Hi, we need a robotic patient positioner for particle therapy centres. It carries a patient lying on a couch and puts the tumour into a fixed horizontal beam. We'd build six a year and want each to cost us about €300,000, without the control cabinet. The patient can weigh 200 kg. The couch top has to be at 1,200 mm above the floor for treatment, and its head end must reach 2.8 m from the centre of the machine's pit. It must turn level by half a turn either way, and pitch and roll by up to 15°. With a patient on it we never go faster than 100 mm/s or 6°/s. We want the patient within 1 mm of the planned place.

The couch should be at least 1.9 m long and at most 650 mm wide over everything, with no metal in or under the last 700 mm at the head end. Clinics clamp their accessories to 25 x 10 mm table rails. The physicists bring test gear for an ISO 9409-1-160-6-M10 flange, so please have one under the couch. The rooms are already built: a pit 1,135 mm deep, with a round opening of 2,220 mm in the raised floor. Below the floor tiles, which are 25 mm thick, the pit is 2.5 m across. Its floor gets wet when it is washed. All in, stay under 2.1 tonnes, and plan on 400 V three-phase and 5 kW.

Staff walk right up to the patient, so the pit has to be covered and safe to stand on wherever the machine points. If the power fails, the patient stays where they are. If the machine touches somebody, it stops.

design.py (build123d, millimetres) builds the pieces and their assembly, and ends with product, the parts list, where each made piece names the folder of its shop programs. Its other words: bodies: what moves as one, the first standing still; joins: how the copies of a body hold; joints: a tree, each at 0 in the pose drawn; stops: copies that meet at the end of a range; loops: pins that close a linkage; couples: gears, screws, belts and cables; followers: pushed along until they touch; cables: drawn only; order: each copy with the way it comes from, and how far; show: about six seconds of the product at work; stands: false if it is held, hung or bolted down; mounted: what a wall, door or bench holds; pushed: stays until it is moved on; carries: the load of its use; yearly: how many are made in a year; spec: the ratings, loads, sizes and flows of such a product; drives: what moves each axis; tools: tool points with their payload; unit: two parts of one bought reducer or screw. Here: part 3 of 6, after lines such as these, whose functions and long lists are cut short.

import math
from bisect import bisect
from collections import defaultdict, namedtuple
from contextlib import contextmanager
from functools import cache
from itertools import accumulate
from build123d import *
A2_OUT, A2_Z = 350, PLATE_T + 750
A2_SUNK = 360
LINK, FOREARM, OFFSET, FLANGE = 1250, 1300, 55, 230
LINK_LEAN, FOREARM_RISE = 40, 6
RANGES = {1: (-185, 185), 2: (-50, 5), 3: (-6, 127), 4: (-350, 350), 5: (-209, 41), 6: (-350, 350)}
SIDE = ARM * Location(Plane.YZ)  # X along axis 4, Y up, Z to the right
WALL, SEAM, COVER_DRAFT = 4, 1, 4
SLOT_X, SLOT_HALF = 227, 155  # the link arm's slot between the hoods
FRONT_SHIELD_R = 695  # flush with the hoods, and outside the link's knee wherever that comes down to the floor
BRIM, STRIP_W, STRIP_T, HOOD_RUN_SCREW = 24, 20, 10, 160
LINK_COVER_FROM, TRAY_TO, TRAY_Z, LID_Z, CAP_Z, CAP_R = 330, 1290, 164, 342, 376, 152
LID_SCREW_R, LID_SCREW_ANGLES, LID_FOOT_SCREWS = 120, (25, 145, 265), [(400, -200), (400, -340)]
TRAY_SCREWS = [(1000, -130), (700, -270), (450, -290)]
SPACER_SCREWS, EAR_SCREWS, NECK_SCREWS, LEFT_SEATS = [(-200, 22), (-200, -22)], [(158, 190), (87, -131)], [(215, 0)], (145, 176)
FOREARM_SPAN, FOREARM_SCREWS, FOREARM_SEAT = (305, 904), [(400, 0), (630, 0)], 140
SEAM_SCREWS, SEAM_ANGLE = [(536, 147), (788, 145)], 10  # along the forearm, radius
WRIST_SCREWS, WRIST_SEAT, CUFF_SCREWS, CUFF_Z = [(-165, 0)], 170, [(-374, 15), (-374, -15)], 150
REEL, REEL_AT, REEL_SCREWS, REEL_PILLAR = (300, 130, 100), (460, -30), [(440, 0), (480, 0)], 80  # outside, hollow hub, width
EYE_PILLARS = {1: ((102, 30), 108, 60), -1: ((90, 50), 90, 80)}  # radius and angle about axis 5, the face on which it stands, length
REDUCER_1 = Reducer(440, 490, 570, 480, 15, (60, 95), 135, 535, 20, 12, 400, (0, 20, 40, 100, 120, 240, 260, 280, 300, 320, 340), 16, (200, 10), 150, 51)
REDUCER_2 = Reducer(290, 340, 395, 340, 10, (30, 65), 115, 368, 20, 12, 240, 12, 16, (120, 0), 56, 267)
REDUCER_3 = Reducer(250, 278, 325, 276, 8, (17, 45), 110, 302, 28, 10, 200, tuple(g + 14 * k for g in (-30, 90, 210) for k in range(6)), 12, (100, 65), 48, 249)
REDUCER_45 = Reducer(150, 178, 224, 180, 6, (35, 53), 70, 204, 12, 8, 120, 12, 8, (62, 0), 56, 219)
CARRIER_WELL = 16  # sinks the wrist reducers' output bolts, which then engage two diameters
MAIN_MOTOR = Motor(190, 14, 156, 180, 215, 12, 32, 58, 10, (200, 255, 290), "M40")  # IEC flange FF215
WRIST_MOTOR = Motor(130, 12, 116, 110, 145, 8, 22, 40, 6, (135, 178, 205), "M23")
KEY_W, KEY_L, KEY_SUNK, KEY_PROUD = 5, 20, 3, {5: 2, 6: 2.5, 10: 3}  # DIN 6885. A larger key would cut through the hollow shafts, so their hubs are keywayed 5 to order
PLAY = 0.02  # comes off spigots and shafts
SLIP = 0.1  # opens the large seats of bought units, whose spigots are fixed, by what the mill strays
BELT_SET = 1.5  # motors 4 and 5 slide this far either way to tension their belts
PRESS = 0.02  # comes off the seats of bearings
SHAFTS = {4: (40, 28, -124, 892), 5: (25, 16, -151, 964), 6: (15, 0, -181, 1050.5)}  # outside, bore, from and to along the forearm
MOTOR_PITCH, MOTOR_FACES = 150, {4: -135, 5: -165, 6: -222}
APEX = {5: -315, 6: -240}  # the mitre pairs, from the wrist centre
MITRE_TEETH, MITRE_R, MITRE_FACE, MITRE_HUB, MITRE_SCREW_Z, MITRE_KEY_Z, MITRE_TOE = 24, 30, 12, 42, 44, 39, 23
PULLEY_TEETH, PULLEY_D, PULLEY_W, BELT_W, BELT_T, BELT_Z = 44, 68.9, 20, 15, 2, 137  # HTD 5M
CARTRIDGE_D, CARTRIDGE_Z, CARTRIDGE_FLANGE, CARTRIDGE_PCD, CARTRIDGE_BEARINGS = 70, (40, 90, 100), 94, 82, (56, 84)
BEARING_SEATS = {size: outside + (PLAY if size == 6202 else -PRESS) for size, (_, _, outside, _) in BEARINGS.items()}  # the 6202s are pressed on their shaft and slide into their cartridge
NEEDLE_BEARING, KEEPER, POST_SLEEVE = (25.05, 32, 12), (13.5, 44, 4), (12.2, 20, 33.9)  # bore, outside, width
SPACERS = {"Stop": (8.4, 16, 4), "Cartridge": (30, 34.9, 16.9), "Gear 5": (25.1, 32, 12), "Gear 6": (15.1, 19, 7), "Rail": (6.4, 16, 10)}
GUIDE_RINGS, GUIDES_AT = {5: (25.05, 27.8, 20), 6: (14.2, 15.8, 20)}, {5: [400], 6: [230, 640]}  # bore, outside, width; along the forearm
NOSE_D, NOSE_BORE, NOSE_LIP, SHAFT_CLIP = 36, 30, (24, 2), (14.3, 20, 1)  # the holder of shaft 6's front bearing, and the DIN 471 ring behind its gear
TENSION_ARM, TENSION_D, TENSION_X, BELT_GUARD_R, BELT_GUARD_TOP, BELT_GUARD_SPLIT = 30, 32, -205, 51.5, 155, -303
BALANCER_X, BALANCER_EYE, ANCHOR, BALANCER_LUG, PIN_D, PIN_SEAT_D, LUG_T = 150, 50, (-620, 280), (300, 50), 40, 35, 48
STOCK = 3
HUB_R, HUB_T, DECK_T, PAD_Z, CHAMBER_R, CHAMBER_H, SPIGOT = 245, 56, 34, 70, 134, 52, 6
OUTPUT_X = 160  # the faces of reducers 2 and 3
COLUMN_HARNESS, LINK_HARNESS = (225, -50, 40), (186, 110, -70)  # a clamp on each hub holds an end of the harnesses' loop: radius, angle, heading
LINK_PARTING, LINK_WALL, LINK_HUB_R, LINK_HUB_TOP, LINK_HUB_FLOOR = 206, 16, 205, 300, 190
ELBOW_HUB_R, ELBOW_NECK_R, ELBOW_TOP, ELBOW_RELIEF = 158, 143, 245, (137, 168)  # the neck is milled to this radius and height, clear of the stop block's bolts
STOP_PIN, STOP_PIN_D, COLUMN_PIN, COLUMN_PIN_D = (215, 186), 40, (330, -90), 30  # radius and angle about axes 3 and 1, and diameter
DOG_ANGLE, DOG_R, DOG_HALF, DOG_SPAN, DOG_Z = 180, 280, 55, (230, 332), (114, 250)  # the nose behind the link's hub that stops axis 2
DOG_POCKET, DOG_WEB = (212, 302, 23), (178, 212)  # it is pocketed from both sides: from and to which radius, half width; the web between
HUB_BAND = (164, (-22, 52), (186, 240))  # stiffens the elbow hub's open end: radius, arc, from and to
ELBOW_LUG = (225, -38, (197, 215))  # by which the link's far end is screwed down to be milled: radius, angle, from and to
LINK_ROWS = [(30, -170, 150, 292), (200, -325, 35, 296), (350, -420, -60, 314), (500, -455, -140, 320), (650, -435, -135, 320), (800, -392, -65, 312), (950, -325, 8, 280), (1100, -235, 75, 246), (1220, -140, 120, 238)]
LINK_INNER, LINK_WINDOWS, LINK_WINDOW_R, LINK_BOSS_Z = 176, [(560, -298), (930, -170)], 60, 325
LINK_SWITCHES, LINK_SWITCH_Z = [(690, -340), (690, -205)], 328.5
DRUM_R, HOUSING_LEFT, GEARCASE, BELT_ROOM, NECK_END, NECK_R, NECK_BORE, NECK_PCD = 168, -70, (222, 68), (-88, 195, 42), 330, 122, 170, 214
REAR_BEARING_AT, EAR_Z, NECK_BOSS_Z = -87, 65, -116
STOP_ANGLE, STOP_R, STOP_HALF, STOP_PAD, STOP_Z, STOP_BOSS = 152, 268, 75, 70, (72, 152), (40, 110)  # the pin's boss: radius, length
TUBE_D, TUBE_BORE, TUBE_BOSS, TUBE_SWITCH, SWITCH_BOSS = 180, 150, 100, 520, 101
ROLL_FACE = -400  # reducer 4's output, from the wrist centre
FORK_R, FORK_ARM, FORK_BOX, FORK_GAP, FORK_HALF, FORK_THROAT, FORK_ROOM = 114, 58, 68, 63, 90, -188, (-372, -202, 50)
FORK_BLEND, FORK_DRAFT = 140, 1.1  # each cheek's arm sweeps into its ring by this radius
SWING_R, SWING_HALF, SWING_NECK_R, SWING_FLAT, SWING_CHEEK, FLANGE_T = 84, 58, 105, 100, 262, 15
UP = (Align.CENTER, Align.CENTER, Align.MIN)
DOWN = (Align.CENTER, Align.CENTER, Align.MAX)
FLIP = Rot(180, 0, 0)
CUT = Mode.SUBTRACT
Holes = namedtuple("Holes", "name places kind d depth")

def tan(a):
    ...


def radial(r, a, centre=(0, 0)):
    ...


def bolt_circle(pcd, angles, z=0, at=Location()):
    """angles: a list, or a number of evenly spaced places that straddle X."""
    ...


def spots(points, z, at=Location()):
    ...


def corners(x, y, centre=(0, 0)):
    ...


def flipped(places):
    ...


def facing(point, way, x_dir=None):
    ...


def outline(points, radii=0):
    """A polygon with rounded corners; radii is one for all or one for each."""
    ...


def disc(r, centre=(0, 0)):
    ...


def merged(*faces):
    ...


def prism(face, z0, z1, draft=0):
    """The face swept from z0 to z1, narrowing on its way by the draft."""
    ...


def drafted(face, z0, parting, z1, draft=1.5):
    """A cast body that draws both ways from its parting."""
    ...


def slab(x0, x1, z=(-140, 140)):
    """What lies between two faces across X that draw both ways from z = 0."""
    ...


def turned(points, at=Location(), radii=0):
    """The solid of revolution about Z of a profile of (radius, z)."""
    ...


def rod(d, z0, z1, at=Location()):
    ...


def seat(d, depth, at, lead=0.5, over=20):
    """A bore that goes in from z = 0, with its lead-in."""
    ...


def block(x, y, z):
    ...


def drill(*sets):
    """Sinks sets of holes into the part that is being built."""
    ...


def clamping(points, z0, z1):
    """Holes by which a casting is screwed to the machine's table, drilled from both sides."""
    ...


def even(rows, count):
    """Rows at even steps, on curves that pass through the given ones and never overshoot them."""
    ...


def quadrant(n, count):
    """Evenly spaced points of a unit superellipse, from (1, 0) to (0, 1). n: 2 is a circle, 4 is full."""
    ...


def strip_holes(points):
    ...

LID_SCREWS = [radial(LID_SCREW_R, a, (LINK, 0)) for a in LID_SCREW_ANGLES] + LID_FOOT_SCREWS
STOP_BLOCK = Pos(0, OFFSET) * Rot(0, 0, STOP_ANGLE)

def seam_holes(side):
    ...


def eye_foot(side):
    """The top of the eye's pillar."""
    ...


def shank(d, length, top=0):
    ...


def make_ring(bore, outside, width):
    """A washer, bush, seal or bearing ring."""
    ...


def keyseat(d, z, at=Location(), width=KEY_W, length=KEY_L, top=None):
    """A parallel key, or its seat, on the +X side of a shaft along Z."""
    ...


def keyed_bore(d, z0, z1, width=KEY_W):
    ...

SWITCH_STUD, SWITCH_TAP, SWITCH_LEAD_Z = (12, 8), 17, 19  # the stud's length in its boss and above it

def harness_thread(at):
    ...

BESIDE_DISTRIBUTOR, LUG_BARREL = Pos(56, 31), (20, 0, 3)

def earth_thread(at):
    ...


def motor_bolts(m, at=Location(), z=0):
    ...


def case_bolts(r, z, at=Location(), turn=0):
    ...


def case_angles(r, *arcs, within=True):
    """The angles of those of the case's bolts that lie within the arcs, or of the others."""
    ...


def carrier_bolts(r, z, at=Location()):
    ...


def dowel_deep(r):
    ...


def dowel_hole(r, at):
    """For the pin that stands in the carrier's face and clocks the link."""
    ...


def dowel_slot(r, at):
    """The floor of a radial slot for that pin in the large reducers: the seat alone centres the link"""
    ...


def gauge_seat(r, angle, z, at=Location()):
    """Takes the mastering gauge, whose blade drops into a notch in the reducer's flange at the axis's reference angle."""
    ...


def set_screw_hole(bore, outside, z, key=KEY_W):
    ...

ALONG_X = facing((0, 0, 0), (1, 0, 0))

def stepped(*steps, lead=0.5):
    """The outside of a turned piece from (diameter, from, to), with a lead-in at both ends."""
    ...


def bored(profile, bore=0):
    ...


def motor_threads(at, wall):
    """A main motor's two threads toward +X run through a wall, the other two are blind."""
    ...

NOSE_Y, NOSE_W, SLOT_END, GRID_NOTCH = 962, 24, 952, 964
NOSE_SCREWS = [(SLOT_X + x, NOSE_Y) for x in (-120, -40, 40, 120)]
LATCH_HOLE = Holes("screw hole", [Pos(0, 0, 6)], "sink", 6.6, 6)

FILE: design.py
def make_panel_latch(drilled=True):
    with BuildPart() as p:
        extrude(outline(corners(20, 32), 18), 6)
        drill(*[LATCH_HOLE] * drilled)
    return p.part


def make_nose_strip():
    with BuildPart() as p:
        extrude(outline(corners(SLOT_HALF - 2, NOSE_W / 2, (SLOT_X, NOSE_Y)), 3), STRIP_T)
        drill(strip_holes(NOSE_SCREWS))
    return p.part


def make_nose_wiper():
    """Fills the wedge between the nose strip and the front shield; its lip presses on the shield and sheds what lies there"""
    back, lip = NOSE_Y - NOSE_W / 2, lambda gap, angle: radial(FRONT_SHIELD_R + gap, angle, (A2_OUT, -A2_SUNK))
    with BuildPart() as p:
        extrude(Plane.YZ.offset(SLOT_X) * outline([(back, 0), (back, STRIP_T), lip(1.5, 32.3), lip(-0.3, 32.3), lip(2.5, 31.1)]), SLOT_HALF - 2, both=True)
    return p.part


# ======== Link arm
ELBOW_FACE = Pos(LINK, 0, OUTPUT_X)
LUG_Z = BALANCER_X + BALANCER_EYE / 2 + 0.5
LUG = Pos(*radial(*BALANCER_LUG), LUG_Z) * FLIP
STOP_LUG = Pos(*radial(*STOP_PIN, (LINK, 0)), 266)
PIN_WEB = merged(disc(STOP_BOSS[0]), outline(corners(STOP_BOSS[0], 50, (0, 50))))  # ties the pin's boss to the girder's back wall

LIFTING_EYE = Pos(LINK, 0) * Rot(0, 0, -10) * facing((HUB_BAND[0], 0, LINK_PARTING), (1, 0, 0))
# Two drums about axis 2 turn with the link and keep its slot shut from end to end of the range; the angles run from the link's X
Shield = namedtuple("Shield", "r arc root tip gussets bolts")
SHIELDS = {"Front": Shield(FRONT_SHIELD_R, (-110, -47), (-106, -72), (-109, -57), (-107, -91, -75, -59), (-101, -89, -77)),
           "Rear": Shield(500, (-11, 51), (11, 45), (-4, 45), (-3, 12, 28, 44), (16, 28, 40))}
SHIELD_T, SHIELD_Z, RIB_T, RIB_PCD, GUSSET = 6, (SLOT_X - SLOT_HALF + 4, SLOT_X + SLOT_HALF - 4), 20, 372, (100, 20, 8)  # gusset: depth at the rib and at the edge, thickness
ROD_NOTCH = (3, 27)  # in the rear shield's end, for the counterbalance's rod: degrees, half width
FILLER, FILLER_BOLTS, FILLER_BOLT_Y = (60, 80, 8), (150, 330), 35  # an angle from shield to shield, beside the link
FILLER_FROM, FILLER_TO = Vector(radial(SHIELDS["Front"].r, SHIELDS["Front"].arc[1] + 0.5)), Vector(radial(SHIELDS["Rear"].r, SHIELDS["Rear"].arc[0] - 0.5))
FILLER_L, FILLER_Z = round((FILLER_TO - FILLER_FROM).length), SHIELD_Z[0] + FILLER[1]
FILLER_AT = Location(Plane(FILLER_FROM + Vector(0, 0, FILLER_Z), FILLER_TO - FILLER_FROM, (0, 0, 1))) * Pos(FILLER_L, 0) * Rot(0, 180, 0)
FILLER_HOLES = Holes("bolt holes", spots([(FILLER_L - x, FILLER_BOLT_Y) for x in FILLER_BOLTS], FILLER[2]), "drill", 9, FILLER[2])
FILLER_SEATS = [FILLER_AT * q * Pos(0, 0, -FILLER[2]) for q in FILLER_HOLES.places]
LUG_FACE = 110
LINK_CLIP, LINK_EARTH = Pos(LINK - 110, -66, ELBOW_TOP) * Rot(0, 0, 30), Pos(LINK - 135, 10, ELBOW_TOP) * Rot(0, 0, -90)
LINK_HARNESS_SEAT = Pos(*radial(*LINK_HARNESS[:2]), LINK_HUB_TOP) * Rot(0, 0, LINK_HARNESS[2])
DIMPLE_R, DIMPLE_FLOOR = 20, 17  # behind the inner shell's bosses, so that the wall stays even
ELBOW_WELL = (222, 195)  # diameter and floor
LINK_SPOT_FACES = Holes("spot faces", carrier_bolts(REDUCER_2, LINK_HUB_FLOOR + STOCK), "flat", 30, STOCK)
LINK_CLAMPS = [radial(186, a) for a in (90, 160, 235, 315)], [radial(186, a, (LINK, 0)) for a in (-44, -32)]
LINK_CLAMP_HOLES = [clamping(LINK_CLAMPS[0], OUTPUT_X - SPIGOT, LINK_HUB_TOP), clamping(LINK_CLAMPS[1], *ELBOW_LUG[2])]
LINK_SLOTS = [(r, dowel_slot(r, at)) for r, at in ((REDUCER_2, Pos(0, 0, OUTPUT_X)), (REDUCER_3, ELBOW_FACE))]
LINK_HOLES = [Holes("shoulder bolt holes", flipped(carrier_bolts(REDUCER_2, OUTPUT_X)), "drill", 17.5, LINK_HUB_FLOOR + STOCK - OUTPUT_X), Holes("elbow bolt holes", flipped(carrier_bolts(REDUCER_3, 0, ELBOW_FACE)), "drill", 13.5, ELBOW_WELL[1] - OUTPUT_X),
              Holes("stop pin hole", [STOP_LUG], "ream", STOP_PIN_D, STOP_BOSS[1] + 7),
              Holes("inner shell threads", flipped(spots(TRAY_SCREWS, TRAY_Z + WALL)), "tap", 5, 10), Holes("standoff threads", spots(LID_SCREWS[1:3], ELBOW_TOP) + spots(LID_FOOT_SCREWS, LINK_BOSS_Z), "tap", 5, 12),
              Holes("switch threads", spots(LINK_SWITCHES, LINK_SWITCH_Z), "tap", 8, SWITCH_TAP), Holes("rib threads", [q for s in SHIELDS.values() for q in bolt_circle(RIB_PCD, s.bolts, LINK_HUB_TOP)], "tap", 10, 25),
              Holes("filler threads", FILLER_SEATS, "tap", 8, 18), Holes("eye bolt thread", [LIFTING_EYE], "tap", 8, 15), gauge_seat(LINK_HUB_R, 90, LINK_PARTING),
              gauge_seat(ELBOW_HUB_R, 90 + FOREARM_RISE - LINK_LEAN, LINK_PARTING, Pos(LINK, 0)),
              Holes("hose clip thread", [LINK_CLIP], "tap", 8, 18), earth_thread(LINK_EARTH), harness_thread(LINK_HARNESS_SEAT)]


def link_body(rows, wall):
    """The box girder between the hubs, or with a wall the room in it."""
    wires = []
    for x, y0, y1, top in even(rows, 16):
        mid, half, edges = (y0 + y1) / 2, (y1 - y0) / 2 - 1.15 * wall, []
        for high in (top - wall - LINK_PARTING, LINK_INNER + wall - LINK_PARTING):
            q = [((half - abs(high) * tan(3) * s) * c, high * s) for c, s in quadrant(4.5, 7)]
            points = [Vector(x, mid + y, LINK_PARTING + z) for y, z in q + [(-y, z) for y, z in q[-2::-1]]]
            edges.append(Edge.make_spline(points, [Vector(0, -abs(high) * tan(3), s * high) / 4 for s in (1, -1)], parameters=list(range(len(points))), scale=False))
        wires.append(Wire(edges))
    return Solid.make_loft(wires)


def link_casting(a):
    low = OUTPUT_X - SPIGOT
    with BuildPart() as p:
        add(link_body(LINK_ROWS, 0))
        add(turned([(0, low), (LINK_HUB_R - 2, low), (LINK_HUB_R, LINK_PARTING), (LINK_HUB_R - 3, LINK_HUB_TOP), (0, LINK_HUB_TOP)], Rot(0, 0, 180), [0, 0, 0, 4, 0]))
        add(turned([(0, low), (ELBOW_NECK_R - 1, low), (ELBOW_NECK_R, 182), (ELBOW_HUB_R - 1, 184), (ELBOW_HUB_R, LINK_PARTING), (ELBOW_HUB_R - 1.5 - a / 26, ELBOW_TOP + a), (0, ELBOW_TOP + a)], Pos(LINK, 0), [0, 0, 4, 5, 0, 0, 0]))
        add(Rot(0, 0, BALANCER_LUG[1]) * drafted(outline([(170, -85), (BALANCER_LUG[0] + 48, -42), (BALANCER_LUG[0] + 48, 42), (170, 85)], [5, 45, 45, 5]), LUG_Z - 2, LINK_PARTING, LUG_Z + LUG_T + 2))
        r, arc, (z0, z1) = HUB_BAND
        band = turned([(0, z0), (r - 1, z0), (r, LINK_PARTING), (r - 1.5, z1), (0, z1)], Rot(0, 0, 180), [0, 3, 0, 3, 0])
        add(Pos(LINK, 0) * (band & drafted(outline([(0, 0), *(radial(2 * r, end) for end in arc)]), z0 - 1, LINK_PARTING, z1 + 1)))
        r, angle, (z0, z1) = ELBOW_LUG
        add(Pos(LINK, 0) * Rot(0, 0, angle) * drafted(outline([(130, -62), (r + 25, -20), (r + 25, 20), (130, 62)], [5, 24, 24, 5]), z0, LINK_PARTING, z1))
        add(drafted(disc(STOP_BOSS[0], radial(*STOP_PIN, (LINK, 0))), STOP_LUG.position.Z - STOP_BOSS[1], LINK_PARTING, STOP_LUG.position.Z))
        dog = drafted(outline([(180, -DOG_HALF), (DOG_SPAN[1], -DOG_HALF), (DOG_SPAN[1], DOG_HALF), (180, DOG_HALF)], 6), DOG_Z[0], LINK_PARTING, DOG_Z[1], 1.1)
        r0, r1, half = DOG_POCKET
        pocket = outline(corners((r1 - r0) / 2, half, ((r0 + r1) / 2, 0)), 14)
        dog = dog.cut(prism(pocket, DOG_WEB[0], DOG_Z[0] - 1, -2), prism(pocket, DOG_WEB[1], DOG_Z[1] + 1, -2))
        add(Rot(0, 0, DOG_ANGLE) * dog - prism(disc(DOG_SPAN[0] + 2), DOG_Z[0], low + 2, 3))
        add([turned([(0, 300), (16, 300), (13 - a / 9, z + a), (0, z + a)], Pos(*at) * Rot(0, 0, 90)) for places, z in ((LID_FOOT_SCREWS, LINK_BOSS_Z), (LINK_SWITCHES, LINK_SWITCH_Z)) for at in places])
        add([turned([(0, TRAY_Z + WALL), (13, TRAY_Z + WALL), (15, LINK_INNER + 6), (0, LINK_INNER + 6)], Pos(*at)) for at in TRAY_SCREWS])
        add([turned([(0, 0), (16, 0), (18, FILLER_Z - LINK_INNER - 6), (0, FILLER_Z - LINK_INNER - 6)], at) for at in FILLER_SEATS])
    return p.part


def link_prints():
    """Where the cores come out: both hubs, two windows in the outer face, and the stop pin's boss."""
    return [turned([(0, 110), (58, 110), (62, LINK_HUB_FLOOR + STOCK), (164, LINK_HUB_FLOOR + STOCK), (168, LINK_HUB_TOP), (164, 370), (0, 370)], Rot(0, 0, 180), [0, 0, 0, 10, 0, 0, 0]),
            *(turned([(0, 225), (LINK_WINDOW_R + 3, 225), (LINK_WINDOW_R - 3, 370), (0, 370)], Pos(*at)) for at in LINK_WINDOWS),
            turned([(0, 110), (68, 110), (72, floor := ELBOW_WELL[1] + STOCK), (wall := ELBOW_WELL[0] / 2 - STOCK, floor), (wall - 2, 300), (0, 300)], Pos(LINK, 0)),
            drafted(disc(STOP_PIN_D / 2 - STOCK, radial(*STOP_PIN, (LINK, 0))), 125, LINK_PARTING, 300)]


@cache
def link_cores():
    *joined, elbow, pin = link_prints()
    joined += [at * Solid.make_sphere(DIMPLE_R) for at in spots(TRAY_SCREWS, TRAY_Z + WALL + DIMPLE_FLOOR + DIMPLE_R)]
    return [link_body([(70, -150, 90, 280), *LINK_ROWS[1:-1], (1160, -187, 97, 240)], LINK_WALL).cut(rod(2 * ELBOW_NECK_R, 0, 300, Pos(LINK, 0)), STOP_LUG * prism(PIN_WEB, -150, 50)).fuse(*joined), elbow, pin]


def make_link_arm():
    with BuildPart() as p:
        add(link_casting(0))
        add(link_cores(), mode=CUT)
        add([seat(r.carrier + SLIP, SPIGOT, Pos(x, 0, OUTPUT_X - SPIGOT) * FLIP) for r, x in ((REDUCER_2, 0), (REDUCER_3, LINK))], mode=CUT)
        add([seat(PIN_SEAT_D, LUG_T, LUG), rod(LUG_FACE, 0, 5, LUG), rod(LUG_FACE, -LUG_T - 5, -LUG_T, LUG)], mode=CUT)
        add([rod(d, z, 300, Pos(LINK, 0)) for d, z in (ELBOW_WELL, (2 * ELBOW_HUB_R + 2, ELBOW_TOP))], mode=CUT)
        add(rod(2 * ELBOW_NECK_R + 4, 0, ELBOW_RELIEF[1], Pos(LINK, 0)) - rod(2 * ELBOW_RELIEF[0], 0, ELBOW_RELIEF[1], Pos(LINK, 0)), mode=CUT)
        for r, floor in LINK_SLOTS:
            extrude(floor, -dowel_deep(r), mode=CUT)
        drill(LINK_SPOT_FACES, *LINK_CLAMP_HOLES, *LINK_HOLES)
    return p.part


def stop_pin_profile(d, seated):
    return stepped((d - 0.5, -seated - 38, -seated - 2), (d + 0.06, -seated, 0), (d + 8, 0, 10), lead=1)


def make_stop_pin(d, seated):
    with BuildPart() as p:
        add(bored(stop_pin_profile(d, seated)))
    return p.part


def sector(r0, r1, arc, outer_arc=None):
    rims = [[radial(r, t) for t in (a, (a + b) / 2, b)] for r, (a, b) in ((r0, arc), (r1, outer_arc or arc))]
    return Face(Wire.combine([*(Edge.make_three_point_arc(*rim) for rim in rims), *(Edge.make_line(rims[0][k], rims[1][k]) for k in (0, 2))])[0])


def make_shield(which):
    s = SHIELDS[which]
    with BuildPart() as p:
        add(prism(sector(s.r - SHIELD_T, s.r, s.arc), *SHIELD_Z))
        if which == "Rear":
            add(prism(sector(s.r / 2, s.r + 1, (s.arc[1] - ROD_NOTCH[0], s.arc[1] + 1)), BALANCER_X - ROD_NOTCH[1], BALANCER_X + ROD_NOTCH[1]), mode=CUT)
    return p.part


def rib_holes(which):
    return Holes("bolt holes", bolt_circle(RIB_PCD, SHIELDS[which].bolts, RIB_T), "drill", 11, RIB_T)


def make_shield_rib(which, drilled=True):
    s = SHIELDS[which]
    with BuildPart() as p:
        add(prism(sector(170, s.r - SHIELD_T, s.root, s.tip), 0, RIB_T))
        drill(*[rib_holes(which)] * drilled)
    return p.part


def make_shield_gusset():
    """Carries a step on the shield's overhang to the rib. X runs from the rib to the edge, Y inward."""
    reach = LINK_HUB_TOP - SHIELD_Z[0]
    with BuildPart() as p:
        extrude(outline([(0, 0), (reach, 0), (reach, GUSSET[1]), (0, GUSSET[0])]), GUSSET[2])
    return p.part


def make_slot_filler():
    w, h, t = FILLER
    with BuildPart() as p:
        extrude(Plane.YZ * outline([(0, 0), (w, 0), (w, t), (t, t), (t, h), (0, h)]), FILLER_L)
        drill(FILLER_HOLES)
    return p.part


# ======== End stops of axes 1 and 2
# The link's dog meets a buffer a quarter of a degree beyond each end of axis 2's range.
SHOULDER_BUFFER, BUFFER_GAP, BUFFER_PLATE = (100, 50, 12), 1.2, (104, 25)  # buffer: diameter, length, stud; plate: square, thick
HORSESHOE_T, HORSESHOE_ARC, HORSESHOE_RADII, HORSESHOE_SEAT, HORSESHOE_FILLET = 35, (144, 432), (171, 224, 250), 7, 14  # radii: bore, throat, tails
HORSESHOE_ROOT, HORSESHOE_TIP, HORSESHOE_HEEL = 213, (340, 200), (170, 275)  # of an ear: along the dog as it meets that buffer, and away from it
HORSESHOE_STEP_R, HORSESHOE_STEP_Z, DOG_SWEEP = 212, 20, (237, 338)  # a step clears the link's hub, and between these angles the dog's neck
DOG_ENDS = [(Rot(0, 0, 90 + LINK_LEAN + DOG_ANGLE + end), s) for end, s in zip(RANGES[2], (-1, 1))]
BUFFER_BASE = DOG_HALF + BUFFER_GAP + SHOULDER_BUFFER[1]
HORSESHOE_FACE = BUFFER_BASE + BUFFER_PLATE[1]
SHOULDER_BUFFERS = [at * facing((DOG_R, s * BUFFER_BASE, REDUCER_2.flange_z[0]), (0, -s, 0)) for at, s in DOG_ENDS]
BUFFER_PLATE_TAP = Holes("buffer thread", [Pos(0, 0, BUFFER_PLATE[1])], "tap through", SHOULDER_BUFFER[2], BUFFER_PLATE[1])
horseshoe_bolts = lambda z: bolt_circle(REDUCER_2.pcd, case_angles(REDUCER_2, HORSESHOE_ARC), z)
HORSESHOE_WELLS = Holes("counterbores", horseshoe_bolts(HORSESHOE_STEP_Z), "flat", 20, HORSESHOE_STEP_Z - HORSESHOE_SEAT)
HORSESHOE_HOLES = Holes("bolt holes", horseshoe_bolts(HORSESHOE_SEAT), "drill", 13, HORSESHOE_SEAT)


def make_shoulder_stop(milled=True):
    """Lies under sixteen of reducer 2's bolts. The dog swings between its thick ears, which back the buffer plates; a long tail braces each ear."""
    (inner, throat, tail), stock = HORSESHOE_RADII, 0 if milled else STOCK
    face, far = HORSESHOE_FACE - stock, 2 * HORSESHOE_TIP[0]
    ears = [at * outline([(x, s * y) for x, y in ((0, 0), (HORSESHOE_TIP[0], 0), HORSESHOE_TIP, HORSESHOE_HEEL)], [0, 0, HORSESHOE_FILLET, HORSESHOE_FILLET]) for at, s in DOG_ENDS]
    plan = merged(disc(tail), *ears)
    heels = [v for v in plan.vertices() if math.isclose(Vector(v).length, tail) and v.Y > -tail / 2]
    gap = outline([tuple((at * Pos(x, s * y)).position)[:2] for at, s in DOG_ENDS for x, y in ((far, face), (HORSESHOE_ROOT, face), (HORSESHOE_ROOT, 0))[::s]]) - disc(throat)
    with BuildPart() as p:
        add(prism(plan.fillet_2d(2 * HORSESHOE_FILLET, heels), 0, HORSESHOE_T))
        add(prism(sector(inner - stock, far, HORSESHOE_ARC), 0, HORSESHOE_T), mode=Mode.INTERSECT)
        add(prism(gap.face().fillet_2d(HORSESHOE_FILLET, gap.vertices().sort_by_distance((0, 0, 0))[:4]), 0, HORSESHOE_T), mode=CUT)
        if milled:
            add([prism(relief, HORSESHOE_STEP_Z, HORSESHOE_T) for relief in (disc(HORSESHOE_STEP_R), sector(inner, tail, DOG_SWEEP))], mode=CUT)
            drill(HORSESHOE_WELLS, HORSESHOE_HOLES)
    return p.part


def make_buffer_plate(drilled=True):
    with BuildPart() as p:
        extrude(outline(corners(BUFFER_PLATE[0] / 2, BUFFER_PLATE[0] / 2), 20), BUFFER_PLATE[1])
        drill(*[BUFFER_PLATE_TAP] * drilled)
    return p.part


# Axis 1 turns more than once round, so its stop trails: the column's pin slides a pawl along a greased slot, over to one buffer or the other.
# Wherever the pawl was left, the pin meets a flat flank of its nose and pushes along the slot.
# The buffers are hydraulic: they brake at an even force, and don't throw the patient back. The pin stays on the nose through their whole stroke.
STOP_PLATE_T, STOP_PLATE_ARC, STOP_PLATE_ROOT, TRACK_Y, TRACK_W, STOP_RAIL_W, YOKE_T = 12, (36, 144), (215, 165), 405, 80, 80, 25
YOKE_H = (68, 42)  # below and above the buffer's axis; the column passes over it
PAWL, PAWL_NOSE, PAWL_PLAY, PAWL_TRAVEL, PAWL_KEEPER_T = (120, 110, 34), (40, 115), 0.5, 65, 20  # pawl: long, wide, high over the plate; nose: wide, reach from the slot's middle
BASE_BUFFER, BUFFER_STROKE, BUFFER_ROD_D, BUFFER_HEAD = (64, 190), 100, 20, (48, 35)  # the body, threaded M64 x 2, and the head: diameter, length
BUFFER_NUT, BUFFER_NUT_SLOT, BUFFER_PROUD = (76, 10), (8, 3), 15  # outside, thick; wide, deep; how far the body stands in from its yoke
TRACK_HALF = PAWL[0] / 2 + PAWL_TRAVEL + BUFFER_HEAD[1] + BUFFER_STROKE + BUFFER_PROUD
STOP_PLATE_BOLTS = bolt_circle(REDUCER_1.pcd, case_angles(REDUCER_1, STOP_PLATE_ARC), STOP_PLATE_T)
pawl_half = [(PAWL_NOSE[0] / 2, -PAWL_NOSE[1]), (PAWL_NOSE[0] / 2, -PAWL[1] / 2), (PAWL[0] / 2, -PAWL[1] / 2), (PAWL[0] / 2, PAWL[1] / 2)]
PAWL_PLAN = outline(pawl_half + [(-x, y) for x, y in pawl_half[::-1]], [3, 11, 3, 3, 3, 3, 11, 3])
PAWL_TONGUE, PAWL_FOOT = outline(corners(PAWL[0] / 2, TRACK_W / 2 - PAWL_PLAY), 6), -STOP_PLATE_T - PAWL_PLAY
KEEPER_SCREWS = corners(44, 26)
PAWL_TAPS = Holes("keeper threads", flipped(spots(KEEPER_SCREWS, PAWL_FOOT)), "tap", 8, 18)
KEEPER_HOLES = Holes("screw holes", spots(KEEPER_SCREWS, PAWL_KEEPER_T), "drill", 9, PAWL_KEEPER_T)
YOKE_BORE = BASE_BUFFER[0] + 1


def make_stop_plate():
    edge = TRACK_Y - TRACK_W / 2
    half = [STOP_PLATE_ROOT, (TRACK_HALF, edge - STOP_RAIL_W), (TRACK_HALF, edge)]
    with BuildPart() as p:
        extrude(outline(half + [(-x, y) for x, y in half[::-1]]), STOP_PLATE_T)
        Cylinder(REDUCER_1.case / 2 + 2, STOP_PLATE_T, align=UP, mode=CUT)
        drill(Holes("bolt holes", STOP_PLATE_BOLTS, "drill", 13, STOP_PLATE_T))
    return p.part


def make_stop_rail():
    """The slot's outer edge."""
    with BuildPart() as p:
        Box(2 * TRACK_HALF, STOP_RAIL_W, STOP_PLATE_T, align=UP)
    return p.part


def make_stop_yoke(milled=True):
    """Ties the rail to the plate, and holds a buffer between two nuts."""
    below, above = YOKE_H
    with BuildPart() as p:
        extrude(outline(corners(TRACK_W / 2 + STOP_RAIL_W, (above + below) / 2, (0, (above - below) / 2)), 12), YOKE_T)
        if milled:
            add(seat(YOKE_BORE, YOKE_T, Pos(0, 0, YOKE_T)), mode=CUT)
    return p.part


def make_stop_pawl():
    """Lies on the plate and the rail, with its tongue in the slot between them."""
    with BuildPart() as p:
        extrude(PAWL_PLAN, PAWL[2])
        extrude(PAWL_TONGUE, PAWL_FOOT)
        drill(PAWL_TAPS)
    return p.part


def make_pawl_keeper():
    with BuildPart() as p:
        Box(*PAWL[:2], PAWL_KEEPER_T, align=UP)
        drill(KEEPER_HOLES)
    return p.part


def make_base_buffer():
    """The stroke ends when the head lands on the body's face, z = 0. It lies beyond the range, so body and plunger stand as one"""
    (d, length), (head, high) = BASE_BUFFER, BUFFER_HEAD
    with BuildPart() as p:
        add(bored(stepped((head, -BUFFER_STROKE - high, -BUFFER_STROKE), (BUFFER_ROD_D, -BUFFER_STROKE, 0), (d, 0, length), lead=1.5)))
    return p.part


def make_buffer_nut():
    (outside, thick), (wide, deep) = BUFFER_NUT, BUFFER_NUT_SLOT
    with BuildPart() as p:
        add(make_ring(BASE_BUFFER[0], outside, thick))
        with PolarLocations(outside / 2, 4, 45):
            Box(2 * deep, wide, thick, align=UP, mode=CUT)
    return p.part


# ======== Forearm: X along axis 4, Y up, Z to the right
DRUM_FACE = Pos(0, OFFSET, OUTPUT_X - REDUCER_3.flange_z[1])
MOTOR_3_SEAT = Pos(0, OFFSET, HOUSING_LEFT) * FLIP
NECK_FACE = facing((NECK_END, 0, 0), (1, 0, 0))
MOTOR_Y = {4: -MOTOR_PITCH, 5: MOTOR_PITCH, 6: 0}
PADS = {k: facing((max(MOTOR_FACES[k], MOTOR_FACES[5]), y, 0), (-1, 0, 0)) for k, y in MOTOR_Y.items()}
PAD_SEATS = {k: WRIST_MOTOR.pilot + (SLIP if k == 6 else 2 * BELT_SET) for k in PADS}
TUBE_SPIGOT, SPACER_SPIGOT = NECK_BORE - 0.12, WRIST_MOTOR.pilot - 2 * PLAY
PULLEY_X = {k: MOTOR_FACES[k] + WRIST_MOTOR.shaft_l - PULLEY_W / 2 - 1 for k in (4, 5)}
STOP_BOLTS, STOP_SEAT = [(182, -32), (182, -60)], STOP_Z[0] - SPACERS["Stop"][2]
STOP_SPOT_FACES = Holes("stop block seats", spots(STOP_BOLTS, STOP_PAD, STOP_BLOCK), "flat", 18, STOP_PAD - STOP_SEAT)
RETAINERS = [facing((BELT_ROOM[0] - 0.2, s * 36.5, 0), (-1, 0, 0), (0, s, 0)) for s in (-1, 1)]  # their washers keep shaft 4's bearing in its seat
ARM_BOX = facing((235, 104, 0), (0, 1, 0), (0, 0, 1))
ELBOW_CLIP = facing((0, OFFSET + DRUM_R - 0.6, -40), (0, 1, 0), (0, 0, -1))
NECK_TAPS = Holes("tube threads", bolt_circle(NECK_PCD, 12, 0, NECK_FACE), "tap", 12, 27)
PAD_TAPS = [Holes(f"motor {k} threads", motor_bolts(WRIST_MOTOR, pad), "tap", 8, 20 if k == 6 else 19) for k, pad in PADS.items()]
HOUSING_HOLES = [Holes("reducer threads", case_bolts(REDUCER_3, 0, DRUM_FACE), "tap", 10, 25), *motor_threads(MOTOR_3_SEAT, 20),
                 Holes("stop block threads", spots(STOP_BOLTS, STOP_SEAT, STOP_BLOCK), "tap", 8, 17), Holes("standoff threads", spots(EAR_SCREWS, EAR_Z) + flipped(spots(NECK_SCREWS, NECK_BOSS_Z)), "tap", 5, 12),
                 Holes("driver holes", flipped(spots([(x, 0) for x in PULLEY_X.values()], HOUSING_LEFT)), "drill", 16, 32), Holes("retainer threads", RETAINERS, "tap", 5, 13),
                 Holes("hose clip thread", [ELBOW_CLIP], "tap", 10, 21), earth_thread(ARM_BOX * BESIDE_DISTRIBUTOR)]
ARM_BOX_SEAT = outline(corners(52, 18, (ARM_BOX.position.X, ARM_BOX.position.Y + 18)), 11)
HOUSING_CLAMPS = corners(9, 208, (-100, 0)), [(0.9 * x, OFFSET + 0.9 * (y - OFFSET)) for x, y in EAR_SCREWS]
HOUSING_CLAMP_HOLES = [clamping(HOUSING_CLAMPS[0], -GEARCASE[1], GEARCASE[1]), clamping(HOUSING_CLAMPS[1], -12, EAR_Z)]
ARM_BOX_HOLES = Holes("distributor threads", spots([(-55, 0), (55, 0)], 0, ARM_BOX), "tap", 5, 10)
BELT_WINDOWS = Holes("belt windows", flipped(spots([(-130, 75), (-106, -72)], HOUSING_LEFT)), "flat", 36, 30)  # in mid-span, to guide each belt on and to measure its tension


def housing_casting(a):
    """The drum for reducer 3, the belt case behind it and the neck for the forearm tube."""
    high, wide = GEARCASE
    rear, low = MOTOR_FACES[5] - STOCK - 2, MOTOR_FACES[4] - STOCK - 2
    with BuildPart() as p:
        add(drafted(disc(DRUM_R, (0, OFFSET)), HOUSING_LEFT - a, 0, DRUM_FACE.position.Z + a, 1.2))
        add(drafted(outline([(rear, high), (rear, -76), (low, -76), (low, -high), (-74, -high), (-74, high)], [6, 6, 4, 6, 12, 12]), -wide, 0, wide))
        add(prism(STOP_BLOCK * outline([(150, -72), (196, -72), (196, -20), (150, -20)], 6), 40, STOP_PAD, 2))
        add(turned([(0, 100), (66, 100), (98, 190), (98, 255), (NECK_R, 288), (NECK_R, 400), (0, 400)], ALONG_X, [0, 0, 60, 20, 10, 0, 0]) & slab(0, NECK_END + STOCK + 2, (NECK_BOSS_Z, DRUM_FACE.position.Z)))
        for x, y in EAR_SCREWS:
            add(Pos(x, y) * Rot(0, 0, math.degrees(math.atan2(y - OFFSET, x))) * drafted(outline([(-60, -26), (15, -14), (15, 14), (-60, 26)], [3, 13, 13, 3]), -12, 0, EAR_Z))
        add([prism(disc(16, at), -80, NECK_BOSS_Z, 4) for at in NECK_SCREWS])
        add(drafted(outline([(194, 60), (276, 60), (276, 109), (194, 109)], 4), -66, 0, 66))
    return p.part


def housing_prints():
    return [turned([(0, 47), (133, 47), (135, 118), (132, 180), (0, 180)], Pos(0, OFFSET), [0, 4, 0, 0, 0]), turned([(0, -130), (29, -130), (32, -40), (0, -40)], Pos(0, OFFSET)),
            turned([(0, 100), (46, 100), (80, 195), (80, 400), (0, 404)], ALONG_X, [0, 0, 50, 0, 0]), *(turned([(0, -20), (42, -20), (42, 60), (0, 62)], pad) for pad in PADS.values())]


def housing_cores():
    front, high, wide = BELT_ROOM
    rear, low = MOTOR_FACES[5] + 12, MOTOR_FACES[4] + 12
    prints = housing_prints()
    drum = turned([(0, -50), (138, -50), (141, 0), (139, 34), (60, 34), (61, 55), (0, 55)], Pos(0, OFFSET), [0, 8, 0, 8, 0, 0, 0]) & drafted(outline(corners(200, 300, (136, 0))), -60, 0, 60)
    belts = drafted(outline([(rear, high), (rear, -60), (low, -60), (low, -high), (front, -high), (front, high)], 4), -wide, 0, wide, 1.2)
    return [prints[0].fuse(*drum.solids(), *prints[1:3]), belts.fuse(*prints[3:])]


def make_arm_housing():
    with BuildPart() as p:
        add(housing_casting(0))
        add(housing_cores(), mode=CUT)
        add([block((-200, MOTOR_FACES[5]), (-250, 250), (-130, 130)), block((-200, MOTOR_FACES[4]), (-250, -80), (-130, 130)), block((NECK_END, 400), (-130, 130), (-130, 130))], mode=CUT)
        add([seat(REDUCER_3.spigot + SLIP, 67, DRUM_FACE), seat(MAIN_MOTOR.pilot + SLIP, 4, MOTOR_3_SEAT, over=3), rod(70, -24, 0, MOTOR_3_SEAT), rod(2 * DRUM_R - 2, 0, 30, MOTOR_3_SEAT), seat(NECK_BORE, 8, NECK_FACE)], mode=CUT)
        add([seat(PAD_SEATS[k], 4, pad) for k, pad in PADS.items()], mode=CUT)
        add([rod(BEARING_SEATS[6908], -95, REAR_BEARING_AT + 12, ALONG_X), rod(54, -95, -58, ALONG_X)], mode=CUT)
        add(prism(ARM_BOX_SEAT, -80, 80), mode=CUT)
        drill(STOP_SPOT_FACES, *HOUSING_HOLES, NECK_TAPS, *PAD_TAPS, ARM_BOX_HOLES, BELT_WINDOWS, *HOUSING_CLAMP_HOLES)
    return p.part


# The link's pin meets a buffer just beyond each end of axis 3's range. Arm and patient sinking on the lower one, 25 kN, squeeze it 4 mm;
# with the drive's peak on top, 81 kN, 12 mm, which is 3.3 degrees and leaves the forearm off the hood.
ELBOW_BUFFER, BUFFER_PEGS = (60, 36, 30), (8, 12, 18)  # pegs: diameter, length, from the middle
STOP_FACE, FOLD_FACE = 17, 36  # the faces of the stop block and the fold stop lie along these radii
STOP_OUTLINE = outline([(110, -47), (176, -STOP_HALF), (STOP_R, -STOP_HALF), (STOP_R, STOP_R * tan(STOP_FACE)), radial(179, STOP_FACE), (146, 73), (110, 57)], [0, 6, 6, 6, 11, 6, 0])
STOP_PLAN, STOP_FOOT_PLAN = ((STOP_OUTLINE - disc(r)).face() for r in (DRUM_R + 1, REDUCER_3.case / 2 + 0.3))
STOP_FOOT_Z, STOP_HEADS_Z, STOP_ARC = OUTPUT_X - REDUCER_3.flange_z[0], 124, (130, 180)
STOP_FOOT_BOLTS = bolt_circle(REDUCER_3.pcd, case_angles(REDUCER_3, STOP_ARC), STOP_Z[1], Rot(0, 0, -STOP_ANGLE))
buffer_seat = lambda s: facing((STOP_PIN[0], 0, STOP_Z[1] - ELBOW_BUFFER[1] / 2), (0, s, 0))
peg_holes = lambda at: Holes("peg holes", spots([(s * BUFFER_PEGS[2], 0) for s in (-1, 1)], 0, at), "well", BUFFER_PEGS[0] + 0.2, BUFFER_PEGS[1] + 2)
STOP_BUFFER, FOLD_BUFFER = Rot(0, 0, STOP_FACE) * buffer_seat(1), Rot(0, 0, FOLD_FACE) * buffer_seat(-1)
STOP_HOLES = [Holes("counterbores", spots(STOP_BOLTS, STOP_Z[1]), "flat", 15, STOP_Z[1] - STOP_HEADS_Z), Holes("bolt holes", spots(STOP_BOLTS, STOP_HEADS_Z), "drill", 9, STOP_HEADS_Z - STOP_Z[0]),
              Holes("foot holes", STOP_FOOT_BOLTS, "drill", 10.5, STOP_Z[1] - STOP_FOOT_Z)]
STOP_SIDE_HOLES = [peg_holes(STOP_BUFFER), Holes("accessory threads", [facing((STOP_R, y, 128), (1, 0, 0)) for y in (-54, -18, 18, 54)], "tap", 8, 12)]
FOLD_ANGLE = STOP_PIN[1] + 90 + LINK_LEAN - FOREARM_RISE - RANGES[3][0] + math.degrees(math.asin((ELBOW_BUFFER[2] + BUFFER_GAP + STOP_PIN_D / 2) / STOP_PIN[0]))
FOLD_STOP, FOLD_ARC, FOLD_Z = Pos(0, OFFSET) * Rot(0, 0, FOLD_ANGLE - FOLD_FACE), (FOLD_ANGLE, FOLD_ANGLE + 107), STOP_Z[1] - ELBOW_BUFFER[1]
FOLD_R = STOP_PIN[0] + ELBOW_BUFFER[0] / 2
FOLD_OUTLINE = Rot(0, 0, FOLD_FACE) * outline([(0, 0), (FOLD_R, 0), radial(FOLD_R, 25), radial(228, 55), radial(205, 82), radial(178, FOLD_ARC[1] - FOLD_ANGLE)], [0, 0, 100, 100, 100, 4])
FOLD_PLAN = (FOLD_OUTLINE - disc(REDUCER_3.flange / 2 + 1)).face()
FOLD_FOOT_PLAN = (FOLD_OUTLINE - disc(REDUCER_3.case / 2 + 0.3) - disc(12, radial(REDUCER_3.pcd / 2, FOLD_FACE - 2.5))).face()  # notched for the head of the next bolt
FOLD_HOLES = Holes("foot holes", bolt_circle(REDUCER_3.pcd, case_angles(REDUCER_3, FOLD_ARC), STOP_Z[1], Rot(0, 0, FOLD_FACE - FOLD_ANGLE)), "drill", 10.5, STOP_Z[1] - STOP_FOOT_Z)


def make_stop_block():
    """Stops axis 3 with the arm straight. Its foot lies under four of the reducer's bolts."""
    with BuildPart() as p:
        add([prism(STOP_PLAN, STOP_Z[0], STOP_FOOT_Z), prism(STOP_FOOT_PLAN, STOP_FOOT_Z, STOP_Z[1])])
        drill(*STOP_HOLES, *STOP_SIDE_HOLES)
    return p.part


def make_fold_stop():
    """Stops axis 3 before the forearm reaches the left hood. Its foot lies under eight of the reducer's bolts"""
    with BuildPart() as p:
        add([prism(FOLD_PLAN, FOLD_Z, STOP_FOOT_Z), prism(FOLD_FOOT_PLAN, STOP_FOOT_Z, STOP_Z[1])])
        drill(FOLD_HOLES, peg_holes(FOLD_BUFFER))
    return p.part


def make_buffer():
    d, length, x = BUFFER_PEGS
    with BuildPart() as p:
        Box(*ELBOW_BUFFER, align=UP)
        fillet(p.edges().filter_by(Axis.Z), 3)
        add([turned([*shank(d, length), (0, 0)], Pos(s * x, 0)) for s in (-1, 1)])
    return p.part


SPACER_L, SPACER_BORE, SLEEVE_SCREW_Z = MOTOR_FACES[5] - MOTOR_FACES[6], 80, 24
SPACER_PLAN = outline(corners(WRIST_MOTOR.flange / 2, WRIST_MOTOR.flange / 2), 12)
SPACER_HOLES = Holes("bolt holes", motor_bolts(WRIST_MOTOR, z=SPACER_L), "drill", 9, SPACER_L)
SPACER_TAPS = Holes("standoff threads", [facing((y, s * WRIST_MOTOR.flange / 2, MOTOR_FACES[5] - x), (0, s, 0)) for s, n in ((-1, 2), (1, 1)) for x, y in SPACER_SCREWS[:n]], "tap", 5, 12)


def make_motor_spacer():
    """Sets motor 6 back, to make room for its coupling sleeve."""
    with BuildPart() as p:
        extrude(SPACER_PLAN, SPACER_L)
        Cylinder(SPACER_SPIGOT / 2, 3, align=DOWN)
        add([rod(SPACER_BORE, -3, SPACER_L), seat(WRIST_MOTOR.pilot + SLIP, 4, Pos(0, 0, SPACER_L))], mode=CUT)
        drill(SPACER_HOLES, SPACER_TAPS)
    return p.part


SLEEVE_SCREW = set_screw_hole(WRIST_MOTOR.shaft, 44, SLEEVE_SCREW_Z, WRIST_MOTOR.key)


def make_coupling_sleeve():
    """Shaft 6 is located at its gear, and slides on its key in here as the arm warms."""
    with BuildPart() as p:
        add(bored(stepped((44, 8, 69))))
        add(keyed_bore(WRIST_MOTOR.shaft, 0, WRIST_MOTOR.shaft_l + 0.5, WRIST_MOTOR.key) + keyed_bore(15, 0, 70), mode=CUT)
        drill(SLEEVE_SCREW)
    return p.part

def seam_mounts(side, sunk=3):
    return [q * Pos(0, 0, TUBE_D / 2 - sunk - r) for q, (_, r) in zip(seam_holes(side)[0].places, SEAM_SCREWS)]


TUBE_END = FOREARM + ROLL_FACE - REDUCER_45.flange_z[1]
TUBE_FACE = facing((TUBE_END, 0, 0), (1, 0, 0))
TUBE_FLANGES, TUBE_SEAT, TUBE_COLLAR = (22, 35), 19, 184
TUBE_BOSSES = {s: [(x, TUBE_BOSS) for x, _ in FOREARM_SCREWS + REEL_SCREWS * (s < 0)] + [(TUBE_SWITCH, SWITCH_BOSS)] for s in (1, -1)}
TUBE_CLIP = facing((770, -TUBE_D / 2, 0), (0, -1, 0))
TUBE_HOLES = [Holes("rear bolt holes", flipped(bolt_circle(NECK_PCD, 12, 0, NECK_FACE)), "drill", 13.5, TUBE_FLANGES[0]), Holes("front bolt holes", case_bolts(REDUCER_45, 0, TUBE_FACE, 15), "drill", 11, TUBE_FLANGES[1]),
              Holes("standoff threads", [facing((x, y, s * TUBE_BOSS), (0, 0, s)) for s in (1, -1) for x, y in FOREARM_SCREWS], "tap", 5, 12),
              Holes("switch threads", [facing((TUBE_SWITCH, 0, s * SWITCH_BOSS), (0, 0, s), (0, 1, 0)) for s in (1, -1)], "tap", 8, SWITCH_TAP),
              Holes("reel threads", flipped(spots(REEL_SCREWS, -TUBE_BOSS)), "tap through", 10, TUBE_BOSS - TUBE_BORE / 2 + 1),
              Holes("mount threads", seam_mounts(1) + seam_mounts(-1), "tap", 4, 10), Holes("clip thread", [TUBE_CLIP], "tap", 4, 10)]
MOUNT_SEATS = Holes("mount seats", seam_mounts(1, 0) + seam_mounts(-1, 0), "flat", 16, 3)


def tube_casting(a):
    """a is the stock on the bosses, and on the flanges, which are turned all over."""
    r, x1, x2 = TUBE_D / 2, NECK_END + TUBE_FLANGES[0], TUBE_END - TUBE_FLANGES[1]
    with BuildPart() as p:
        add(turned([(0, x1), (TUBE_COLLAR / 2, x1), (TUBE_COLLAR / 2, x1 + 10), (r, x1 + 22), (r, x2 - 12), (TUBE_COLLAR / 2, x2 - 8), (TUBE_COLLAR / 2, x2), (0, x2)], ALONG_X))
        for radius, x0, x3 in ((NECK_R, NECK_END - SPIGOT * bool(a), x1), (FORK_R, x2, TUBE_END)):
            flange = rod(2 * (radius + a), x0 - 2 * a, x3 + 2 * a, ALONG_X)
            add(flange & slab(x0 - a - 2, x3 + a + 2) if a else flange)
        add([prism(disc(15, (x, 0)), s * 80, s * (top + a), 5) for s, bosses in TUBE_BOSSES.items() for x, top in bosses])
    return p.part


def make_forearm_tube():
    with BuildPart() as p:
        add(tube_casting(0))
        add(turned([*shank(TUBE_SPIGOT, SPIGOT), (0, 0)], NECK_FACE))
        add([rod(TUBE_BORE, 0, FOREARM, ALONG_X), seat(REDUCER_45.spigot + SLIP, TUBE_SEAT, TUBE_FACE)], mode=CUT)
        drill(MOUNT_SEATS, *TUBE_HOLES)
    return p.part


SHAFT = SIDE * facing((0, 0, 0), (1, 0, 0), (0, 0, -1))  # Z along axis 4, X to the left, Y up
QUARTER = Rot(0, 0, 90)
KEY_LAND = 4  # between the needle bearing's seat in shaft 4 and the keyseat ahead of it
SHAFT_KEYS = {4: (SHAFTS[4][2] + NEEDLE_BEARING[2] + KEY_LAND + KEY_L / 2, SHAFTS[4][3] - 25), 5: (PULLEY_X[5], FOREARM + APEX[5] - MITRE_KEY_Z), 6: (SHAFTS[6][2] + 14, FOREARM + APEX[6] - MITRE_KEY_Z)}
SHAFT_SEATS = {4: [(NEEDLE_BEARING[1] - 2 * PRESS, SHAFTS[4][2], SHAFTS[4][2] + NEEDLE_BEARING[2])], 5: [], 6: []}  # diameter, from, to
GEAR_6_BACK = FOREARM + APEX[6] - CARTRIDGE_BEARINGS[0]
SHAFT_GROOVES = [*((GUIDE_RINGS[6][0], z - 0.1, z + GUIDE_RINGS[6][2] + 0.1) for z in GUIDES_AT[6]), (SHAFT_CLIP[0], GEAR_6_BACK - SHAFT_CLIP[2] - 0.1, GEAR_6_BACK)]  # of shaft 6
SHAFT_END_TAP = Holes("end thread", [Pos(0, 0, SHAFTS[6][3])], "tap", 6, 17)


def shaft_seats(axis, stock=0):
    return [Holes("bearing seat", [Pos(0, 0, z0) * FLIP], "well", round(d) - stock if stock else d, z1 - z0) for d, z0, z1 in SHAFT_SEATS[axis]]


def make_drive_shaft(axis):
    d, bore, z0, z1 = SHAFTS[axis]
    with BuildPart() as p:
        add(rod(d, z0, z1))
        if bore:
            add(rod(bore, z0, z1), mode=CUT)
            drill(*shaft_seats(axis))
        else:
            add([rod(d + 1, a, b) - rod(root, a, b) for root, a, b in SHAFT_GROOVES], mode=CUT)
            drill(SHAFT_END_TAP)
        add([keyseat(d, z, turn) for z, turn in zip(SHAFT_KEYS[axis], (Location(), QUARTER))], mode=CUT)
    return p.part


# ======== Wrist: the origin is its centre
ROLL_SEAT = facing((ROLL_FACE, 0, 0), (1, 0, 0))
BEND_FACE = Pos(0, 0, SWING_HALF - 3) * FLIP
CROSS = {5: Pos(APEX[5], 0, 0), 6: Pos(APEX[6], 0, 0) * FLIP}
ALONG_Y = facing((0, 0, 0), (0, 1, 0))
FORK_TOP = facing((sum(FORK_ROOM[:2]) / 2, FORK_BOX, 0), (0, 1, 0))
FORK_LID_SCREWS, LID_FACE = corners(75, 66), outline(corners(118, 12, (ROLL_FACE + 125, FORK_BOX + 12)), 10.5)
BELT_SIDES = {5: Location(), 6: FLIP}
TENSION_PIVOT = Pos(TENSION_X, -(PULLEY_D + TENSION_D) / 2 - BELT_T, FORK_HALF)  # the roller just touches the belt's back; swung in, it takes up 1.7 of length
BELT_GUARD_SCREWS = [(-128, 12), (-182, 23)]


def cartridge_bolts(z, at=Location()):
    return bolt_circle(CARTRIDGE_PCD, 4, z, at)


FORK_HOLES = [Holes("carrier threads", flipped(carrier_bolts(REDUCER_45, 0, ROLL_SEAT)), "tap", 8, CARRIER_WELL + 2), dowel_hole(REDUCER_45, ROLL_SEAT), Holes("reducer 5 threads", case_bolts(REDUCER_45, FORK_HALF), "tap", 8, 19),
              Holes("cartridge threads", [q for at in CROSS.values() for q in cartridge_bolts(FORK_HALF, at)], "tap", 5, 12), Holes("lid threads", spots(FORK_LID_SCREWS, 0, FORK_TOP), "tap", 5, 12),
              Holes("standoff threads", [facing((x, y, s * FORK_HALF), (0, 0, s)) for s in (1, -1) for x, y in WRIST_SCREWS], "tap", 5, 12),
              Holes("mount threads", [facing((x, y, s * FORK_HALF), (0, 0, s)) for s in (1, -1) for x, y in CUFF_SCREWS], "tap", 4, 10),
              Holes("tensioner threads", [side * TENSION_PIVOT for side in BELT_SIDES.values()], "tap", 8, 15),
              Holes("pillar thread", [eye_foot(-1) * Pos(0, 0, -EYE_PILLARS[-1][2])], "tap through", 10, FORK_HALF - FORK_GAP),
              Holes("belt guard threads", [q for side in BELT_SIDES.values() for q in spots(BELT_GUARD_SCREWS, FORK_HALF, side)], "tap", 5, 12)]
THROAT = facing((FORK_THROAT, 0, 0), (1, 0, 0))
THROAT_WALL = FORK_THROAT - FORK_ROOM[1]
# The swing housing's neck lands flat on a wedge's slope just beyond each end of axis 5's range
SMALL_BUFFER = (80, 42, 25)  # length, width, height
WEDGE_SLOPE, WEDGE_TIP, WEDGE_PEGS_Y = 34, 12, 37  # its tip is flush with the fork's box
WRIST_BUFFERS = [side * Pos(FORK_THROAT, 0) * Rot(0, 0, FORK_DRAFT) * facing((0, WEDGE_PEGS_Y, 0), (1, 0, 0), (0, 0, -1)) for side in (Location(), FLIP)]
FORK_CLIP = facing((-350, -FORK_BOX, 0), (0, -1, 0))
FORK_JIG_HOLES = [*(peg_holes(at)._replace(kind="drill") for at in WRIST_BUFFERS), Holes("seat of the nose holder", [THROAT], "ream", NOSE_D, THROAT_WALL + 7),
                  gauge_seat(88, 180, 7, ROLL_SEAT), Holes("clip thread", [FORK_CLIP], "tap", 4, 10)]
FORK_CLAMPS = [*corners(25, 42, (-150, 0)), (REDUCER_45.pcd / 2, 0)]
FORK_CLAMP_HOLES = [Holes(name, spots(FORK_CLAMPS, FORK_HALF + 5) + flipped(spots(FORK_CLAMPS, -FORK_HALF - 5)), *sizes) for name, *sizes in (("wells for the clamping screws", "well", 18, 12), ("clamping holes", "drill", 6.6, 34))]


def fork_casting():
    """The box for the mitre gears, and two cheeks. It draws along Y."""
    rear, wide = ROLL_FACE + 10, FORK_HALF + STOCK + 2
    with BuildPart() as p:
        side = merged(disc(FORK_R), outline([(rear, -FORK_BOX), (FORK_THROAT, -FORK_BOX), (FORK_THROAT + 22, -FORK_ARM), (0, -FORK_ARM), (0, FORK_ARM), (FORK_THROAT + 22, FORK_ARM), (FORK_THROAT, FORK_BOX + STOCK), (rear, FORK_BOX + STOCK)]))
        roots = [v for v in side.vertices() if math.isclose(abs(v.Y), FORK_ARM) and v.X > -FORK_R]
        add(prism(side.fillet_2d(FORK_BLEND, roots), -wide - 1, wide + 1))
        plan = [(rear - 5, -wide), (130, -wide), (130, -FORK_GAP), (FORK_THROAT, -FORK_GAP), (FORK_THROAT, FORK_GAP), (130, FORK_GAP), (130, wide), (rear - 5, wide)]
        add(ALONG_Y * drafted(outline(plan, [0, 0, 0, 12, 12, 0, 0, 0]), -120, 0, 120, FORK_DRAFT), mode=Mode.INTERSECT)
        add(rod(176, -20, 20, ROLL_SEAT) & Rot(90, 0, 0) * slab(ROLL_FACE - 10, ROLL_FACE + 16))
    return p.part


def fork_core():
    x0, x1, half = FORK_ROOM
    room = ALONG_Y * prism(outline(corners((x1 - x0) / 2, half, ((x0 + x1) / 2, 0)), 12), -48, 130)
    return room.fillet(6, room.edges().group_by(Axis.Y)[0]).fuse(rod(46, -60, 40, ROLL_SEAT))


def make_wrist_fork():
    with BuildPart() as p:
        add(fork_casting())
        add(fork_core(), mode=CUT)
        add(block((ROLL_FACE - 5, 200), (-200, 200), (-FORK_HALF, FORK_HALF)), mode=Mode.INTERSECT)
        add(prism(LID_FACE, -100, 100), mode=CUT)
        add([seat(REDUCER_45.carrier + SLIP, 5, ROLL_SEAT * Pos(0, 0, -5) * FLIP), seat(BEARING_SEATS[6305], 17, ROLL_SEAT * FLIP), rod(52, 0, 32, ROLL_SEAT)], mode=CUT)
        add([seat(CARTRIDGE_D, 52, at * Pos(0, 0, FORK_HALF)) for at in CROSS.values()], mode=CUT)
        add([seat(REDUCER_45.case + SLIP, 32, Pos(0, 0, FORK_HALF)), seat(BEARING_SEATS[61820], 20, Pos(0, 0, -FORK_HALF) * FLIP), rod(118, -FORK_HALF, -58)], mode=CUT)
        drill(*FORK_HOLES, *FORK_JIG_HOLES, *FORK_CLAMP_HOLES)
    return p.part


def make_small_buffer():
    (length, wide, high), (d, peg, x), tip = SMALL_BUFFER, BUFFER_PEGS, FORK_BOX - WEDGE_PEGS_Y
    with BuildPart() as p:
        extrude(Plane.YZ * outline([(tip - wide, 0), (tip, 0), (tip, WEDGE_TIP), (tip - (high - WEDGE_TIP) / tan(WEDGE_SLOPE), high), (tip - wide, high)], [0, 0, 1, 3, 3]), length / 2, both=True)
        add([turned([*shank(d, peg), (0, 0)], Pos(s * x, 0)) for s in (-1, 1)])
    return p.part


NOSE_BEARING_Z = APEX[6] - MITRE_TOE + SPACERS["Gear 6"][2] - FORK_THROAT
NOSE_PROFILE = stepped((NOSE_D - 0.5, NOSE_BEARING_Z - NOSE_LIP[1], -THROAT_WALL - 2), (NOSE_D + 0.06, -THROAT_WALL, 0), (NOSE_D + 8, 0, 4))


def make_nose_holder():
    """Pressed into the fork's throat, it carries shaft 6 in front of its mitre gear and takes the gear's thrust on its lip."""
    with BuildPart() as p:
        add(bored(NOSE_PROFILE, NOSE_LIP[0]))
        add([seat(BEARING_SEATS[6902], 8, Pos(0, 0, NOSE_BEARING_Z + 8)), rod(NOSE_BORE, NOSE_BEARING_Z + 8, 10)], mode=CUT)
    return p.part


FORK_LID_HOLES = Holes("screw holes", spots(FORK_LID_SCREWS, 4), "drill", 5.5, 4)


def make_fork_lid():
    with BuildPart() as p:
        extrude(outline(corners(95, 78), 10), 4)
        drill(FORK_LID_HOLES)
    return p.part
